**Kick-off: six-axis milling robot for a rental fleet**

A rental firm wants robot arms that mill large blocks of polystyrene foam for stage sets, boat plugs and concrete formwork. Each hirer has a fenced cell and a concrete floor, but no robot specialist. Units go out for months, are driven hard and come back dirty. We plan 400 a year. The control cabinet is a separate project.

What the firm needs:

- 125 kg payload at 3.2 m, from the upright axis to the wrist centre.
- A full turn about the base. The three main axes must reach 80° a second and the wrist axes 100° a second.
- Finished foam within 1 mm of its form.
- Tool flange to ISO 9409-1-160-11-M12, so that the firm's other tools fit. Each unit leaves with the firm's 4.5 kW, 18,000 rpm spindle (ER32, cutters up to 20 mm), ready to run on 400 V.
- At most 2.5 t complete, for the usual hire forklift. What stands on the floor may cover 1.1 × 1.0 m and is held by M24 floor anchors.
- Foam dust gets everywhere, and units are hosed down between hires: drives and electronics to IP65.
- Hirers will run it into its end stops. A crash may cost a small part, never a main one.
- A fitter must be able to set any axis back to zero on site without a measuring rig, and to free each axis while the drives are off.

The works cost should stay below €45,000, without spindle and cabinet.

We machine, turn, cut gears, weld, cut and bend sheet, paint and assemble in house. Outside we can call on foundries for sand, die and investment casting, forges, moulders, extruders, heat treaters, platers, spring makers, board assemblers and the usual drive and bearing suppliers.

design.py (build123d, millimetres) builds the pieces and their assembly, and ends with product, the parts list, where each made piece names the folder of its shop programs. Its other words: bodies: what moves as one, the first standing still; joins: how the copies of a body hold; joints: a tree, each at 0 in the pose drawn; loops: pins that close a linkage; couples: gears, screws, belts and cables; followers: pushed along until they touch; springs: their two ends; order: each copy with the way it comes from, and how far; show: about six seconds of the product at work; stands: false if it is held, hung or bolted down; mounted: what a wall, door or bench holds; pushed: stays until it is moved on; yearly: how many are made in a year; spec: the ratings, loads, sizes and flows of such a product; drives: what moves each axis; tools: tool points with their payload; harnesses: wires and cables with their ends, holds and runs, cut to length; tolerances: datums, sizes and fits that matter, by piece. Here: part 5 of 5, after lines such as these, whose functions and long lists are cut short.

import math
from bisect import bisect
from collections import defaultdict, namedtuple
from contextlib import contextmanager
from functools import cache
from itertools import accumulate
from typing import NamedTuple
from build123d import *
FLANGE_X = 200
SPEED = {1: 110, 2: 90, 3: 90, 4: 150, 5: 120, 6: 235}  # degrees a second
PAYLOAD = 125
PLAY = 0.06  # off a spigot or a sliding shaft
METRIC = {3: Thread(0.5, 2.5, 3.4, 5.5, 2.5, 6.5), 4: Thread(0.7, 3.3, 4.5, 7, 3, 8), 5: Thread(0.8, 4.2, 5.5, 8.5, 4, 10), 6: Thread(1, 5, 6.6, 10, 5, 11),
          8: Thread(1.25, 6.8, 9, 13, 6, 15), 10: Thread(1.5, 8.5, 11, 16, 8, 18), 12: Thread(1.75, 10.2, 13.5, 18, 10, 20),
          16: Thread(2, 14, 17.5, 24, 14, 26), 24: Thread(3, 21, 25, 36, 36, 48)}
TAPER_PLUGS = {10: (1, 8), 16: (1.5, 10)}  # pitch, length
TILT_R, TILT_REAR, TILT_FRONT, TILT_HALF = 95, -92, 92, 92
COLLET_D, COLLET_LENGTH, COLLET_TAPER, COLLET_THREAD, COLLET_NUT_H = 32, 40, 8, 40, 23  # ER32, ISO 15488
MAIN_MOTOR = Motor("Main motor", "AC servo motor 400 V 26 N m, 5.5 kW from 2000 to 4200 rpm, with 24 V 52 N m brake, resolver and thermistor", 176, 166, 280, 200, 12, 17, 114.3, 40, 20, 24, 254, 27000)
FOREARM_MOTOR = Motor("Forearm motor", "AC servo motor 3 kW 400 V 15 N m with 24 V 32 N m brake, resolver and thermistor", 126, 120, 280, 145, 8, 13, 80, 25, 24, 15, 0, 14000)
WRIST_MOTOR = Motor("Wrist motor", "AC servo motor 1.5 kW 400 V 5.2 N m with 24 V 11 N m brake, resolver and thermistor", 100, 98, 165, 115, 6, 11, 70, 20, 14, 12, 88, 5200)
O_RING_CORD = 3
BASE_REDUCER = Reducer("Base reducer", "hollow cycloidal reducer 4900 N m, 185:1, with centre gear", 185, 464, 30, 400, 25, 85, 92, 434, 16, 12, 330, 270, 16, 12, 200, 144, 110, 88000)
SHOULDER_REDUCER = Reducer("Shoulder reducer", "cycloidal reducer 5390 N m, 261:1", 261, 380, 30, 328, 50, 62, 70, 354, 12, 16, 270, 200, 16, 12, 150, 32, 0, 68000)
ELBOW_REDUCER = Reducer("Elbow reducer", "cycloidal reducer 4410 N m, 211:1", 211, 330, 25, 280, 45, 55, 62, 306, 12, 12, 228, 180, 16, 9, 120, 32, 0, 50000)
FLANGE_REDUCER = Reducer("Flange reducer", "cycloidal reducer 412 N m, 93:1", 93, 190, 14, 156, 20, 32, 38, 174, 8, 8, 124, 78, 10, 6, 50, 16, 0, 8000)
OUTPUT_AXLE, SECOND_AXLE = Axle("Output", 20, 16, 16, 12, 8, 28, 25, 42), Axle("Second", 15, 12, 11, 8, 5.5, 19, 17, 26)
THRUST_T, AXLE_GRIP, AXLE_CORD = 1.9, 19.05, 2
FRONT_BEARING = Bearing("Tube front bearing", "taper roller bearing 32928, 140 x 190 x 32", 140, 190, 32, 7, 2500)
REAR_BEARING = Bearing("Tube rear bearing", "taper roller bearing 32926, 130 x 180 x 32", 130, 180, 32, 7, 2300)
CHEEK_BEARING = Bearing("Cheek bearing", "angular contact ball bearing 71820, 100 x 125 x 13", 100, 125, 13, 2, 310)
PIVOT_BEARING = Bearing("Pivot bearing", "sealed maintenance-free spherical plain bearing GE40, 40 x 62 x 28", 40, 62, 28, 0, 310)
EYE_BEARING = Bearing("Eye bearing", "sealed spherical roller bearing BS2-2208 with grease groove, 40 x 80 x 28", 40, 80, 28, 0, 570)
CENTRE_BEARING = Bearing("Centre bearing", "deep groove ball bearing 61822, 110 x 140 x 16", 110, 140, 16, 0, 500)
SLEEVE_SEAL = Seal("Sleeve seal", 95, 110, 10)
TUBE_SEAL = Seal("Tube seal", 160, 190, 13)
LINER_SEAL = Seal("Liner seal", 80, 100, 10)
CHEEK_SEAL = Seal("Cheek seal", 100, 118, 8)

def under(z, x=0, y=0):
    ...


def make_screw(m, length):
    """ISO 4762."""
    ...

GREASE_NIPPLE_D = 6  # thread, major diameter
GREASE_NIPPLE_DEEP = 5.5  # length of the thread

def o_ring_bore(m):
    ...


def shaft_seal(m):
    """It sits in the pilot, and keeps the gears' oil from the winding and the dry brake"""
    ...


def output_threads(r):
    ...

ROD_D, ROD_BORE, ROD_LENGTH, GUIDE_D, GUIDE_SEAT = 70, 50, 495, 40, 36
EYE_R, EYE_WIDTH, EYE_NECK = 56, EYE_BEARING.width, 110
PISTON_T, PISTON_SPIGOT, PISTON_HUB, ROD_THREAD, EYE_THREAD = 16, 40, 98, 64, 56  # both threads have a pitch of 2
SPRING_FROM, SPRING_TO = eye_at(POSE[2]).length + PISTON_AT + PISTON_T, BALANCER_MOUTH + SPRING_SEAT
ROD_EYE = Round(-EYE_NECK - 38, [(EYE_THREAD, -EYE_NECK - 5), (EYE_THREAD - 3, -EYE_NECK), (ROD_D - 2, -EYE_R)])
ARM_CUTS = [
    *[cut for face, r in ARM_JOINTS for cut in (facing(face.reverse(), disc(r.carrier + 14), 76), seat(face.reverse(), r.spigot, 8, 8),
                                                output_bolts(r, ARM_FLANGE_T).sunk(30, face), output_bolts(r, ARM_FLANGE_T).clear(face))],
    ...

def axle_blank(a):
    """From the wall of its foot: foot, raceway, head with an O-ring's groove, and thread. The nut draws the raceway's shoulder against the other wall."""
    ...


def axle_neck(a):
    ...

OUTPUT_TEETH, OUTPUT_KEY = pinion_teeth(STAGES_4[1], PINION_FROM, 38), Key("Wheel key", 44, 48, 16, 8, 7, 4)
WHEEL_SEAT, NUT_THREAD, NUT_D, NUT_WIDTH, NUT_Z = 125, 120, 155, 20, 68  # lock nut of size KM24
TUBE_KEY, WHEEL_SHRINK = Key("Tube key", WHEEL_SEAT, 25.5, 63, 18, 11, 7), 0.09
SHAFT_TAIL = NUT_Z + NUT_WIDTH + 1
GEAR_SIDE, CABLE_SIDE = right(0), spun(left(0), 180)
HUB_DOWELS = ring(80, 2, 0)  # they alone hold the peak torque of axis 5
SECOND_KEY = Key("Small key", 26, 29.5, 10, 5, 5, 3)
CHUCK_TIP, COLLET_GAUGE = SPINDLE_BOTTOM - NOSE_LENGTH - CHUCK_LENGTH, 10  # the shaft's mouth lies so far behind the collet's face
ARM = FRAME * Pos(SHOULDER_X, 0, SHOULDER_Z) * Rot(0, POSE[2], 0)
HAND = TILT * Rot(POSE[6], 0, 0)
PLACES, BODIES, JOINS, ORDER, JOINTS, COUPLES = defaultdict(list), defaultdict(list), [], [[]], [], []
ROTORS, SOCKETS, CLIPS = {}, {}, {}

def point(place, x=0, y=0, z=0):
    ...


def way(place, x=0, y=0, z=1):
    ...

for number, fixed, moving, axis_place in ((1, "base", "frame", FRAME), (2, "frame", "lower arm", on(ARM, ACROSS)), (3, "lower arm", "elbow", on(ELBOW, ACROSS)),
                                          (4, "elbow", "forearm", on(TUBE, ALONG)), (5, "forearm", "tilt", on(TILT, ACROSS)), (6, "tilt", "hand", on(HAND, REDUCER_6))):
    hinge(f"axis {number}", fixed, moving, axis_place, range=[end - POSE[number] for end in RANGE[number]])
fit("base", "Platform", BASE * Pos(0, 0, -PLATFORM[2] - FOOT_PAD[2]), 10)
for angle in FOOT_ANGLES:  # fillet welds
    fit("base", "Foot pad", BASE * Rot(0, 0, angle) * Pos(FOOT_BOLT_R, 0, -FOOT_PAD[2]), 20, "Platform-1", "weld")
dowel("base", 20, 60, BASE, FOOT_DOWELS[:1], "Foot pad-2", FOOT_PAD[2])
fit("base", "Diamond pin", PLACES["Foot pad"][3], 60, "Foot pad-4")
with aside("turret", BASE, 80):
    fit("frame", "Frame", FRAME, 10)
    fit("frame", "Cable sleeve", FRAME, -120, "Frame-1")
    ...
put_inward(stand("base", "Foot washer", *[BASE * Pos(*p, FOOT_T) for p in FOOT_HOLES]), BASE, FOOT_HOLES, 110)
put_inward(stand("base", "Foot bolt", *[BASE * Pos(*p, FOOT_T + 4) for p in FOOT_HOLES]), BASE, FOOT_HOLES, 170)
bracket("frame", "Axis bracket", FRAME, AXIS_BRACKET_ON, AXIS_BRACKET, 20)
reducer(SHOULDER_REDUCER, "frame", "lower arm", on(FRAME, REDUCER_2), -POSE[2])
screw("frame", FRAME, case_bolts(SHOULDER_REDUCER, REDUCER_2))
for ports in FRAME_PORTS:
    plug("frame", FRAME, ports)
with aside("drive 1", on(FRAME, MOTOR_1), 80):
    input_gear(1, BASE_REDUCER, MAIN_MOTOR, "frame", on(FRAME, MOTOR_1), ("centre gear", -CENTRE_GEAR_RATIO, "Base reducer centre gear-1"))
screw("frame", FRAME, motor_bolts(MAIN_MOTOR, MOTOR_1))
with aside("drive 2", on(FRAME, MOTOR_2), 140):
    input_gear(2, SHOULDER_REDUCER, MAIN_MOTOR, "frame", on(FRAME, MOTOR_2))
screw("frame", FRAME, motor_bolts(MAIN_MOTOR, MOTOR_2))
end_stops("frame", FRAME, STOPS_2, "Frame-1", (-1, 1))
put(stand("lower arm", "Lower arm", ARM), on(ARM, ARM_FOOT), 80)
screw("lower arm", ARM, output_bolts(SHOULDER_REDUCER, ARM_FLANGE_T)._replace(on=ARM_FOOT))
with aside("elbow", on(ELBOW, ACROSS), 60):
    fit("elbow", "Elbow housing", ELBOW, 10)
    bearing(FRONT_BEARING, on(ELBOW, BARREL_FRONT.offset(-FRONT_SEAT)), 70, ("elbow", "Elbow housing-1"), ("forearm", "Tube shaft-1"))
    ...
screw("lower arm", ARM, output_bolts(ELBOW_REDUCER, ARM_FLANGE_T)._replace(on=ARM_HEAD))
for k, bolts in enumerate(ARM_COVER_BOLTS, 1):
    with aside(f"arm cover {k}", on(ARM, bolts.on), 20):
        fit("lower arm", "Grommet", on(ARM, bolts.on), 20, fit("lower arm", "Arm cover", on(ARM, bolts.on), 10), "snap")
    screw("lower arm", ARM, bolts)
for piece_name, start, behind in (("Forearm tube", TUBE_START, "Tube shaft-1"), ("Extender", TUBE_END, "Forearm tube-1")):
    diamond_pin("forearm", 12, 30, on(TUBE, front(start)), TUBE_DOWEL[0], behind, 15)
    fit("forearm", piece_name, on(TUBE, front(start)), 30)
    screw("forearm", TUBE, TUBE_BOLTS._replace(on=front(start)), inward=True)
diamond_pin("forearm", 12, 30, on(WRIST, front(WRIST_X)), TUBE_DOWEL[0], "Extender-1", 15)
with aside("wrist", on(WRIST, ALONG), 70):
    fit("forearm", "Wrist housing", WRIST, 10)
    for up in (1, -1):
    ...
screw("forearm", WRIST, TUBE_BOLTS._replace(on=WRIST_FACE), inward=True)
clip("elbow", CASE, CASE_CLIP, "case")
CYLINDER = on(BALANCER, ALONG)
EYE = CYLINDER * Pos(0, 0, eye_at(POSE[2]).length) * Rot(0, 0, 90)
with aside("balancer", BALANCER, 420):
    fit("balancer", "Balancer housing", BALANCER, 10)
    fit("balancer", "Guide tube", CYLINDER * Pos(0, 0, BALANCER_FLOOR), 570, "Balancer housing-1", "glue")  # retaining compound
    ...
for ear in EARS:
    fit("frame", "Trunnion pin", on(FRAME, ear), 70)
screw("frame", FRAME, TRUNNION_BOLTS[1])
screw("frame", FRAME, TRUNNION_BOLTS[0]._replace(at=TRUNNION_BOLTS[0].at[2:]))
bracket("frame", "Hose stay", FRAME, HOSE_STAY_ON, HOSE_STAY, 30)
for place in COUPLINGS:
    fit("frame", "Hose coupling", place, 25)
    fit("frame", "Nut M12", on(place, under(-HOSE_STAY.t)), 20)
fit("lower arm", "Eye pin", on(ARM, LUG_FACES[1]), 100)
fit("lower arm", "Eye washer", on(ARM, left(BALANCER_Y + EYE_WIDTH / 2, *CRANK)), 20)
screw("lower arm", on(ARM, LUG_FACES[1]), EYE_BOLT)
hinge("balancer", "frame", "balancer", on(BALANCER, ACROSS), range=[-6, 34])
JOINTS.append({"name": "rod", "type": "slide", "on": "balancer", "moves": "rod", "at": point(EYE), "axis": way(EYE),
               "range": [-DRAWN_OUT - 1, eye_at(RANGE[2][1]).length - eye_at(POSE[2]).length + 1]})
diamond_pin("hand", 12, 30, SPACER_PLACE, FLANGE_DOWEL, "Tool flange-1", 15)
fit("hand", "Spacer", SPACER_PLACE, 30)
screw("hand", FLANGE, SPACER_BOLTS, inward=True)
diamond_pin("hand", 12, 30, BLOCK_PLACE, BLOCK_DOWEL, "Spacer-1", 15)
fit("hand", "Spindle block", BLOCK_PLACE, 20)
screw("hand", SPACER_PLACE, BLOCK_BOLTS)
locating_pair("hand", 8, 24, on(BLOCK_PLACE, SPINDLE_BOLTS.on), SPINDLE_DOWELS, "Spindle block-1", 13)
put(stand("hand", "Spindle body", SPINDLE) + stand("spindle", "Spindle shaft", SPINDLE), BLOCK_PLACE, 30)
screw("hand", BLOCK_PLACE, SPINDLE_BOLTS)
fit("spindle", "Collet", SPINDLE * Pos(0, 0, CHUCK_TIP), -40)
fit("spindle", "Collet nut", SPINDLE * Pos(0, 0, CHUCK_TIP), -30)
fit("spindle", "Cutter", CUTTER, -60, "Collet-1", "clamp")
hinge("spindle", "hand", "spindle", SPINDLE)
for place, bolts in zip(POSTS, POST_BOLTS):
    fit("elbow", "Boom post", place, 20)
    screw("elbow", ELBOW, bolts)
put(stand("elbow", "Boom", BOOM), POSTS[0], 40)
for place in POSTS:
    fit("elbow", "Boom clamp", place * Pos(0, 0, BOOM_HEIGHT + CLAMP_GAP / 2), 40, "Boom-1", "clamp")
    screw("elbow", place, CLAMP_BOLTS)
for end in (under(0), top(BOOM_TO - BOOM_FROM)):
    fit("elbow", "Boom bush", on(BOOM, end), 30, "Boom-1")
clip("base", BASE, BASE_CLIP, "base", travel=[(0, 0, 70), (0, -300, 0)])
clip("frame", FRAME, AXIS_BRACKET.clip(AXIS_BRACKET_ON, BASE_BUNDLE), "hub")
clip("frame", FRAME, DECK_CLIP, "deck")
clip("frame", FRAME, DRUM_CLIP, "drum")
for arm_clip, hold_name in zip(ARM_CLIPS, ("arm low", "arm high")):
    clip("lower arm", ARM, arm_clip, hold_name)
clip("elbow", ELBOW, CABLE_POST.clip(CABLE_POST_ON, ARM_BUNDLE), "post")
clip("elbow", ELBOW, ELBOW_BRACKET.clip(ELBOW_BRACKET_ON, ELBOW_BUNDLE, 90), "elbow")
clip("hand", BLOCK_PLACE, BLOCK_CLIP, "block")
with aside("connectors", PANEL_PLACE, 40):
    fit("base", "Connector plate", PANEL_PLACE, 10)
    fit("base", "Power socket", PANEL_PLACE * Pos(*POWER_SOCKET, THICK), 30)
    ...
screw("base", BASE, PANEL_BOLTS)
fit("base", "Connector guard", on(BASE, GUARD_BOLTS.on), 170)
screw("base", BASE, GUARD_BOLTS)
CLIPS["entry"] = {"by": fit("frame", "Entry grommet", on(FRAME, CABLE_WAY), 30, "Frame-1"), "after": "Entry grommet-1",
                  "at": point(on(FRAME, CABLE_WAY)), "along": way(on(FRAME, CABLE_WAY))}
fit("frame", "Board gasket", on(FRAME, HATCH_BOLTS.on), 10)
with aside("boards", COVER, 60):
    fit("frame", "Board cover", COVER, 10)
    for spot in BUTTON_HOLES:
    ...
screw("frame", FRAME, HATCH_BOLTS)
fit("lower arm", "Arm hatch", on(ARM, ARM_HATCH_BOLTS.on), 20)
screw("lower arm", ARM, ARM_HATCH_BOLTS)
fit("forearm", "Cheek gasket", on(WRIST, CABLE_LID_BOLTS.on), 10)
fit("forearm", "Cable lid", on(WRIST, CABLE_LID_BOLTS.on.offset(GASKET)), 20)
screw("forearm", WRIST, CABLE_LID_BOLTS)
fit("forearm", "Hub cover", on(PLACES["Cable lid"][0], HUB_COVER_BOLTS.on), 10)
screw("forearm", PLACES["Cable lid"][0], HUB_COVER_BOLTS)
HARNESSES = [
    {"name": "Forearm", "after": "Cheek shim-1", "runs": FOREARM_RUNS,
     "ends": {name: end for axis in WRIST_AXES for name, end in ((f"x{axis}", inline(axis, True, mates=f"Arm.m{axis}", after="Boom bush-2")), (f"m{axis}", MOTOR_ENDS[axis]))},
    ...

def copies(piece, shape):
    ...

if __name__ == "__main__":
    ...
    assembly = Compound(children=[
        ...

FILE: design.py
        *copies("Screw M8x45", make_screw(8, 45)),  # Screw M8x45
        *copies("Screw M8x70", make_screw(8, 70)),  # Screw M8x70
        *copies("Screw M10x25", make_screw(10, 25)),  # Screw M10x25
        *copies("Screw M10x30", make_screw(10, 30)),  # Screw M10x30
        *copies("Screw M10x35", make_screw(10, 35)),  # Screw M10x35
        *copies("Screw M10x55", make_screw(10, 55)),  # Screw M10x55
        *copies("Screw M12x25", make_screw(12, 25)),  # Screw M12x25
        *copies("Screw M12x35", make_screw(12, 35)),  # Screw M12x35
        *copies("Screw M12x45", make_screw(12, 45)),  # Screw M12x45
        *copies("Screw M12x50", make_screw(12, 50)),  # Screw M12x50
        *copies("Screw M12x80", make_screw(12, 80)),  # Screw M12x80
        *copies("Screw M16x55", make_screw(16, 55)),  # Screw M16x55
        *copies("Screw M16x60", make_screw(16, 60)),  # Screw M16x60
        *copies("Screw M16x70", make_screw(16, 70)),  # Screw M16x70
    ])

# ================================================================ the product
ORANGE, GREY, BLACK = "#c4471c paint", "light grey paint", "black paint"
IRON, STEEL, STRONG_STEEL, GEAR_STEEL = "ductile iron", "mild steel S235", "structural steel S355", "case-hardening steel 16MnCr5"
CAST_ALUMINIUM, ALUMINIUM = "aluminium A356", "aluminium 6061-T6"
MADE = {
    (IRON, ORANGE): "Base, Frame, Lower arm, Elbow housing, Gear case, Tube shaft, Forearm tube, Tilt body, Balancer housing, Front wall",
    (IRON, "oiled iron"): "Piston",
    (CAST_ALUMINIUM, ORANGE): "Gear cap, Extender, Wrist housing",
    (ALUMINIUM, ORANGE): "Gear lid, Flange motor plate",
    (ALUMINIUM, "aluminium"): "Spacer, Spindle block, Boom post, Boom clamp, Wrist motor plate",
    (STEEL, GREY): "Platform, Foot pad",
    (STRONG_STEEL, GREY): "Connector guard",
    (STEEL, ORANGE): "Bottom plate, Connector plate, Board cover, Arm cover, Arm hatch, Cable lid, Tilt lid, Hub cover, Button guard",
    (STRONG_STEEL, ORANGE): "Hose stay, Stop block",
    (STRONG_STEEL, BLACK): "Axis bracket, Cable post, Elbow bracket, Wrist bracket",
    ("stainless steel 304", "stainless steel"): "Boom",
    ("steel C45", "blackened steel"): "Cable sleeve, Cable liner, Cable trunnion, Guide tube, Eye washer",
    ("steel C45", "chrome"): "Piston rod",
    ("steel C45", "nickel"): "Tool flange",
    ("alloy steel 42CrMo4", "blackened steel"): "Rod eye, Eye pin",
    ("alloy steel 42CrMo4", ORANGE): "Stop pin, Trunnion pin",
    (GEAR_STEEL, "ground steel"): "Tube wheel, Output pinion, Output axle, Idler wheel, Forearm pinion, Tilt wheel, Third wheel, Second shaft, Second axle, Second wheel, Wrist pinion",
    ("spring steel", "blackened steel"): "Outer spring, Inner spring",
    ("phosphor bronze", "bronze"): "Guide ring, Output washer, Second washer",
    ("rubber NBR", "black rubber"): "Board gasket, Cheek gasket",
    ("FR4", "green"): "Resolver board, Brake board"}


def bought(name, material, finish, grams, threads=()):
    return {"bought": name, "material": material, "finish": finish, "grams": round(grams, 1), **({"threads": list(threads)} if threads else {})}


def thread(male, d, pitch, z0, z1, at=(0, 0)):
    return {"male": male, "d": d, "pitch": pitch, "from": [*at, z0], "to": [*at, z1]}


PIECES = {name: {"folder": name.lower().replace(" ", "_"), "material": material, "finish": finish} for (material, finish), names in MADE.items() for name in names.split(", ")}
PIECES["Piston"]["threads"] = [thread(False, ROD_THREAD, 2, PISTON_HUB - 36, PISTON_HUB)]
PIECES["Piston rod"]["threads"] = [thread(True, ROD_THREAD, 2, 0, 29), thread(False, EYE_THREAD, 2, ROD_LENGTH - 40, ROD_LENGTH)]
PIECES["Rod eye"]["threads"] = [thread(True, EYE_THREAD, 2, ROD_EYE.start, -EYE_NECK - 5)]
PIECES["Tube shaft"]["threads"] = [thread(True, NUT_THREAD, 2, 66, SHAFT_TAIL)]
for unit in (OUTPUT_AXLE, SECOND_AXLE):
    PIECES[f"{unit.name} axle"]["threads"] = [thread(True, unit.thread, METRIC[unit.thread].pitch, *(z for _, z in axle_blank(unit).outer[-2:]))]
    PIECES[f"{unit.name} bearing"] = bought(f"needle roller bearing cage K{unit.d}x{unit.cage}x{unit.cage_width}", "bearing steel 100Cr6", "ground steel",
                                            0.0034 * (unit.cage ** 2 - unit.d ** 2) * unit.cage_width)
    PIECES[f"{unit.name} O-ring"] = {"bought": f"ORING {axle_neck(unit):g}x{AXLE_CORD}"}
    PIECES[f"Washer M{unit.thread}"] = {"bought": f"ISO7089 M{unit.thread}"}
    PIECES[f"Thin nut M{unit.thread}"] = {"bought": f"ISO4035 M{unit.thread}"}
for size, (pitch, length) in TAPER_PLUGS.items():
    PIECES[f"Taper plug M{size}"] = bought(f"taper screw plug DIN906 M{size}x{pitch}, steel, hexagon socket {size // 2}", STEEL, "zinc steel", 0.005 * size ** 2 * length,
                                           [thread(True, size, pitch, 0, -length)])
for unit in (MAIN_MOTOR, FOREARM_MOTOR, WRIST_MOTOR):
    for part, material, finish, share in (("housing", "aluminium", ORANGE, 0.17), ("lid", "aluminium", ORANGE, 0.04), ("stator", "steel and copper", "copper", 0.39),
                                          ("rotor", "steel and magnets", "steel", 0.22), ("brake", "steel", "blackened steel", 0.14),
                                          ("resolver", "steel and copper", "zinc steel", 0.02), ("bearing", "bearing steel", "ground steel", 0.01)):
        PIECES[f"{unit.name} {part}"] = bought(unit.sold, material, finish, share * unit.grams)
    PIECES[f"{unit.name} O-ring"] = {"bought": f"ORING {o_ring_bore(unit)}x{O_RING_CORD}"}
for unit in (BASE_REDUCER, SHOULDER_REDUCER, ELBOW_REDUCER, FLANGE_REDUCER):
    for part, material, finish, share in (("case", "alloy steel", ORANGE, 0.28), ("carrier", "alloy steel", "blackened steel", 0.35), ("disc", "bearing steel", "ground steel", 0.08),
                                          ("crank", "alloy steel", "ground steel", 0.025), ("bearing", "bearing steel", "ground steel", 0.038),
                                          ("seal", "rubber FKM", "black rubber", 0.003), ("input gear", "alloy steel", "ground steel", 0.0055 if unit.out_screw < 16 or unit.hollow else 0.012)):
        PIECES[f"{unit.name} {part}"] = bought(unit.sold, material, finish, share * unit.grams)
    holes = output_threads(unit)
    PIECES[f"{unit.name} carrier"]["threads"] = [thread(False, holes.d, METRIC[holes.d].pitch, unit.out, unit.out - holes.depth, p) for p in holes.at]
for unit in (FRONT_BEARING, REAR_BEARING, CHEEK_BEARING, PIVOT_BEARING, EYE_BEARING, CENTRE_BEARING):
    for part, share in (("inner ring", 0.45 if unit.cone else 0.3), ("outer ring", 0.55 if unit.cone else 0.7)):
        PIECES[f"{unit.name} {part}"] = bought(unit.sold, "bearing steel 100Cr6", "ground steel", share * unit.grams)
for unit in (SLEEVE_SEAL, TUBE_SEAL, LINER_SEAL, CHEEK_SEAL, *map(shaft_seal, (MAIN_MOTOR, FOREARM_MOTOR, WRIST_MOTOR))):
    PIECES[unit.name] = bought(f"rotary shaft seal {unit.bore} x {unit.d} x {unit.width}, FKM", "rubber FKM", "black rubber", 0.6 * unit.d)
for size, length in ((6, 20), (8, 24), (12, 30)):
    PIECES[f"Diamond pin {size}x{length}"] = bought(f"hardened and ground diamond dowel pin {size} p6 x {length}, head {size - PLAY:g}", "bearing steel 100Cr6", "ground steel",
                                                    0.0049 * size ** 2 * length)
for unit in (TUBE_KEY, OUTPUT_KEY, SECOND_KEY):
    PIECES[unit.name] = bought(f"parallel key DIN6885 A {unit.width} x {unit.height} x {unit.length}", "steel C45", "steel", 0.0071 * unit.width * unit.height * unit.length)
for name in PLACES:
    kind, size = (name.split() + [""])[:2]
    if kind in ("Screw", "Dowel"):
        PIECES[name] = {"bought": f"{'ISO4762' if kind == 'Screw' else 'ISO2338'} {size}"}
    if kind == "Clip":
        sold = f"long-legged cable clip for {size} mm, steel with rubber lining, M6"
        PIECES[name] = bought(sold, "zinc steel", "zinc steel", 4 + 0.41 * int(size)) if name.endswith("band") else bought(sold, "rubber EPDM", "black rubber", 0.14 * int(size))
SPINDLE_SOLD = "air-cooled milling spindle motor 4.5 kW 400 V 18000 rpm with ER32 nose and thermal switch"
PIECES.update({
    "Base reducer centre gear": bought(BASE_REDUCER.sold, "alloy steel", "ground steel", 8000),
    "Foot bolt": {"bought": "ISO4017 M24x90"},
    "Foot washer": {"bought": "ISO7089 M24"},
    "Nut M6": {"bought": "ISO7040 M6"},
    "Nut M12": {"bought": "ISO7040 M12"},
    "Earth nut": {"bought": "ISO4032 M6"},
    "Socket nut": bought("gland lock nut M25x1.5, 30 across flats", "brass", "nickel", 10, [thread(False, 25, 1.5, 0, 4)]),
    "Bulkhead nut": bought("gland lock nut M16x1.5, 19 across flats", "brass", "nickel", 4, [thread(False, 16, 1.5, 0, 4)]),
    "Button cap": bought("sealing rubber push-button cap with stem, for an 11 mm hole in 3 mm sheet", "rubber EPDM", "black rubber", 0.6),
    "Entry grommet": bought("slit rubber cable grommet 22 x 60 x 18", "rubber EPDM", "black rubber", 55),
    "Oil plug": bought("screw plug DIN908 M16x1.5 with captive seal, hexagon socket 8", STEEL, "zinc steel", 24, [thread(True, 16, 1.5, 0, -12)]),
    "Buffer": bought("polyurethane buffer pad 50 x 56 x 30, 95 Shore A", "polyurethane", "black plastic", 100),
    "Diamond pin": bought("hardened diamond locating pin 20 x 60", "bearing steel 100Cr6", "ground steel", 130),
    "Grease nipple": bought("grease nipple M6, DIN 71412 A, straight", "zinc steel", "zinc steel", 3.1, [thread(True, GREASE_NIPPLE_D, 1, -GREASE_NIPPLE_DEEP, 0)]),
    "Cheek shim": bought("laminated shim ring 100 x 110 x 1, in layers of 0.025", "stainless steel 304", "stainless steel", 13),
    "Collet": bought("spring collet ER32 for 20 mm, ISO 15488", "spring steel", "ground steel", 90),
    "Collet nut": bought("collet nut ER32, M40x1.5", "alloy steel", "blackened steel", 150, [thread(False, COLLET_THREAD, 1.5, 8, COLLET_NUT_H)]),
    "Wrist buffer": bought("rubber buffer pad 40 x 60 x 7", "rubber NBR", "black rubber", 20),
    "Stop pivot": bought("hardened pull dowel ISO8735 16 x 80, tapped M8", "bearing steel 100Cr6", "ground steel", 120, [thread(False, 8, 1.25, 80, 64)]),
    "Lock nut": bought("shaft nut M120x2 of size KM24, with a locking insert", "steel C45", "blackened steel", 1080, [thread(False, NUT_THREAD, 2, 0, NUT_WIDTH)]),
    "Piston bush": bought("wrapped PTFE-lined bush 40 x 44 x 50", "bronze", "bronze", 95),
    "Eye shim": bought("spacer ring 40 x 46 x 4", "steel C45", "steel", 13),
    "Grommet": bought("rubber grommet 100 x 110 for 3 mm sheet", "rubber EPDM", "black rubber", 30),
    "Boom bush": bought("open insert bush for 42.4 x 2 tube", "PA6", "grey plastic", 7),
    "Standoff": bought("hexagon standoff M3 x 10, female-female, 5.5 across flats, brass", "brass", "brass", 1.76, [thread(False, 3, 0.5, 0, 5), thread(False, 3, 0.5, 10, 5)]),
    "Battery": bought("lithium backup battery 7.2 V 1.2 Ah with protection and leads", "plastic", "blue plastic", 45),
    "Power socket": bought("heavy-duty bulkhead socket, 40 poles, 500 V 16 A", "aluminium", "grey paint", 320),
    "Signal socket": bought("M23 signal socket, 12 poles, with M25x1.5 thread", "brass", "nickel", 70, [thread(True, 25, 1.5, 0, -14)]),
    "Spindle socket": bought("M23 power socket, 8 poles, 630 V 28 A, with M25x1.5 thread", "brass", "nickel", 70, [thread(True, 25, 1.5, 0, -14)]),
    "Bulkhead": bought("push-in bulkhead union for 8 mm hose, M16x1.5", "brass", "nickel", 40, [thread(True, 16, 1.5, 0, -14)]),
    "Hose coupling": bought("self-sealing quick coupling for 8 mm hose on an M12 foot", "brass", "black paint", 260, [thread(True, 12, 1.75, 0, -21)]),
    "Spindle body": bought(SPINDLE_SOLD, "aluminium and steel", "aluminium", 14500),
    "Spindle shaft": bought(SPINDLE_SOLD, "alloy steel", "blackened steel", 3800, [thread(True, COLLET_THREAD, 1.5, CHUCK_TIP + COLLET_GAUGE, CHUCK_TIP + COLLET_NUT_H + 2)]),
    "Cutter": bought("foam end mill 20 x 220, four flutes", "tool steel", "steel", 420)})

# At the joint: rated and peak N m, the lesser of what the motor gives through its gearing and what that gearing bears.
# The balancer adds up to 9000 N m at axis 2, and leaves its drive 4000 N m when reaching forward with the payload, and its rated torque at worst.
TORQUE = {1: (4000, 11000), 2: (5390, 13400), 3: (4410, 11000), 4: (715, 2100), 5: (715, 1430), 6: (365, 1000)}
ROBOT_GRAMS, TOOLING_GRAMS, PLATFORM_GRAMS = 1750000, 35000, 280000  # the last two are estimates

product = {
    "name": "Six-axis industrial milling robot, 125 kg at 3.2 m",
    "yearly": 400,
    "pieces": PIECES,
    "bodies": dict(BODIES),
    "joins": JOINS,
    "joints": JOINTS,
    "couples": COUPLES,
    "loops": [{"between": ["rod", "lower arm"], "at": point(EYE), "axis": way(ARM, 0, 1, 0)}],
    "followers": [{"joint": "stop pin", "between": ["Stop pin-1", "Base-1"], "pushed": True}],
    "springs": [{"copy": name, "from": ["balancer", point(CYLINDER, z=SPRING_TO)], "to": ["rod", point(CYLINDER, z=SPRING_FROM)]}
                for name in ("Outer spring-1", "Inner spring-1")],
    "drives": [*({"joint": f"axis {k}", "by": ROTORS[k], "rated": rated, "peak": peak, "speed": SPEED[k], "brake": True} for k, (rated, peak) in TORQUE.items()),
               {"joint": "spindle", "by": ["Spindle body-1", "Spindle shaft-1"], "rated": 2.4, "peak": 3.6, "speed": 108000}],
    "tools": [{"on": "Tool flange-1", "at": point(HAND, FLANGE_X), "payload_kg": PAYLOAD}],
    "harnesses": HARNESSES,
    # Both dowels of the tilt wheel carry torque, so they stay round and their holes are held close.
    "tolerances": {piece: {"features": [{"at": point(face.location, *p, -8), "d": 12, "position": 0.02} for p in HUB_DOWELS]}
                   for piece, face in (("Tilt body", GEAR_SIDE.offset(TILT_HALF)), ("Tilt wheel", under(TILT_HALF)))},
    "order": ORDER[0],
    "show": [{"move": {"axis 2": -8, "axis 3": -4, "axis 5": 12, "spindle": 720}, "seconds": 0.8},
             {"move": {"axis 1": 30, "axis 2": 12, "axis 3": -29, "axis 5": 17, "spindle": 2160}, "seconds": 1.4},
             {"move": {"axis 1": -15, "axis 2": 3, "axis 3": -8, "axis 5": 5, "spindle": 3600}, "seconds": 1.6},
             {"move": {"axis 2": -14, "axis 3": -12, "axis 4": 50, "axis 5": 25, "axis 6": -75, "spindle": 5040}, "seconds": 1.3},
             {"move": {"axis 1": 0, "axis 2": 0, "axis 3": 0, "axis 4": 0, "axis 5": 0, "axis 6": 0, "spindle": 6480}, "seconds": 1.3}],
    "spec": {"grams": ROBOT_GRAMS + TOOLING_GRAMS + PLATFORM_GRAMS, "volts": 400, "mates": [["Tool flange-1", "PCD 160"]]},
    "stands": False,
    "mounted": ["Platform-1"]}  # by eight M24 floor anchors, inside a fenced cell
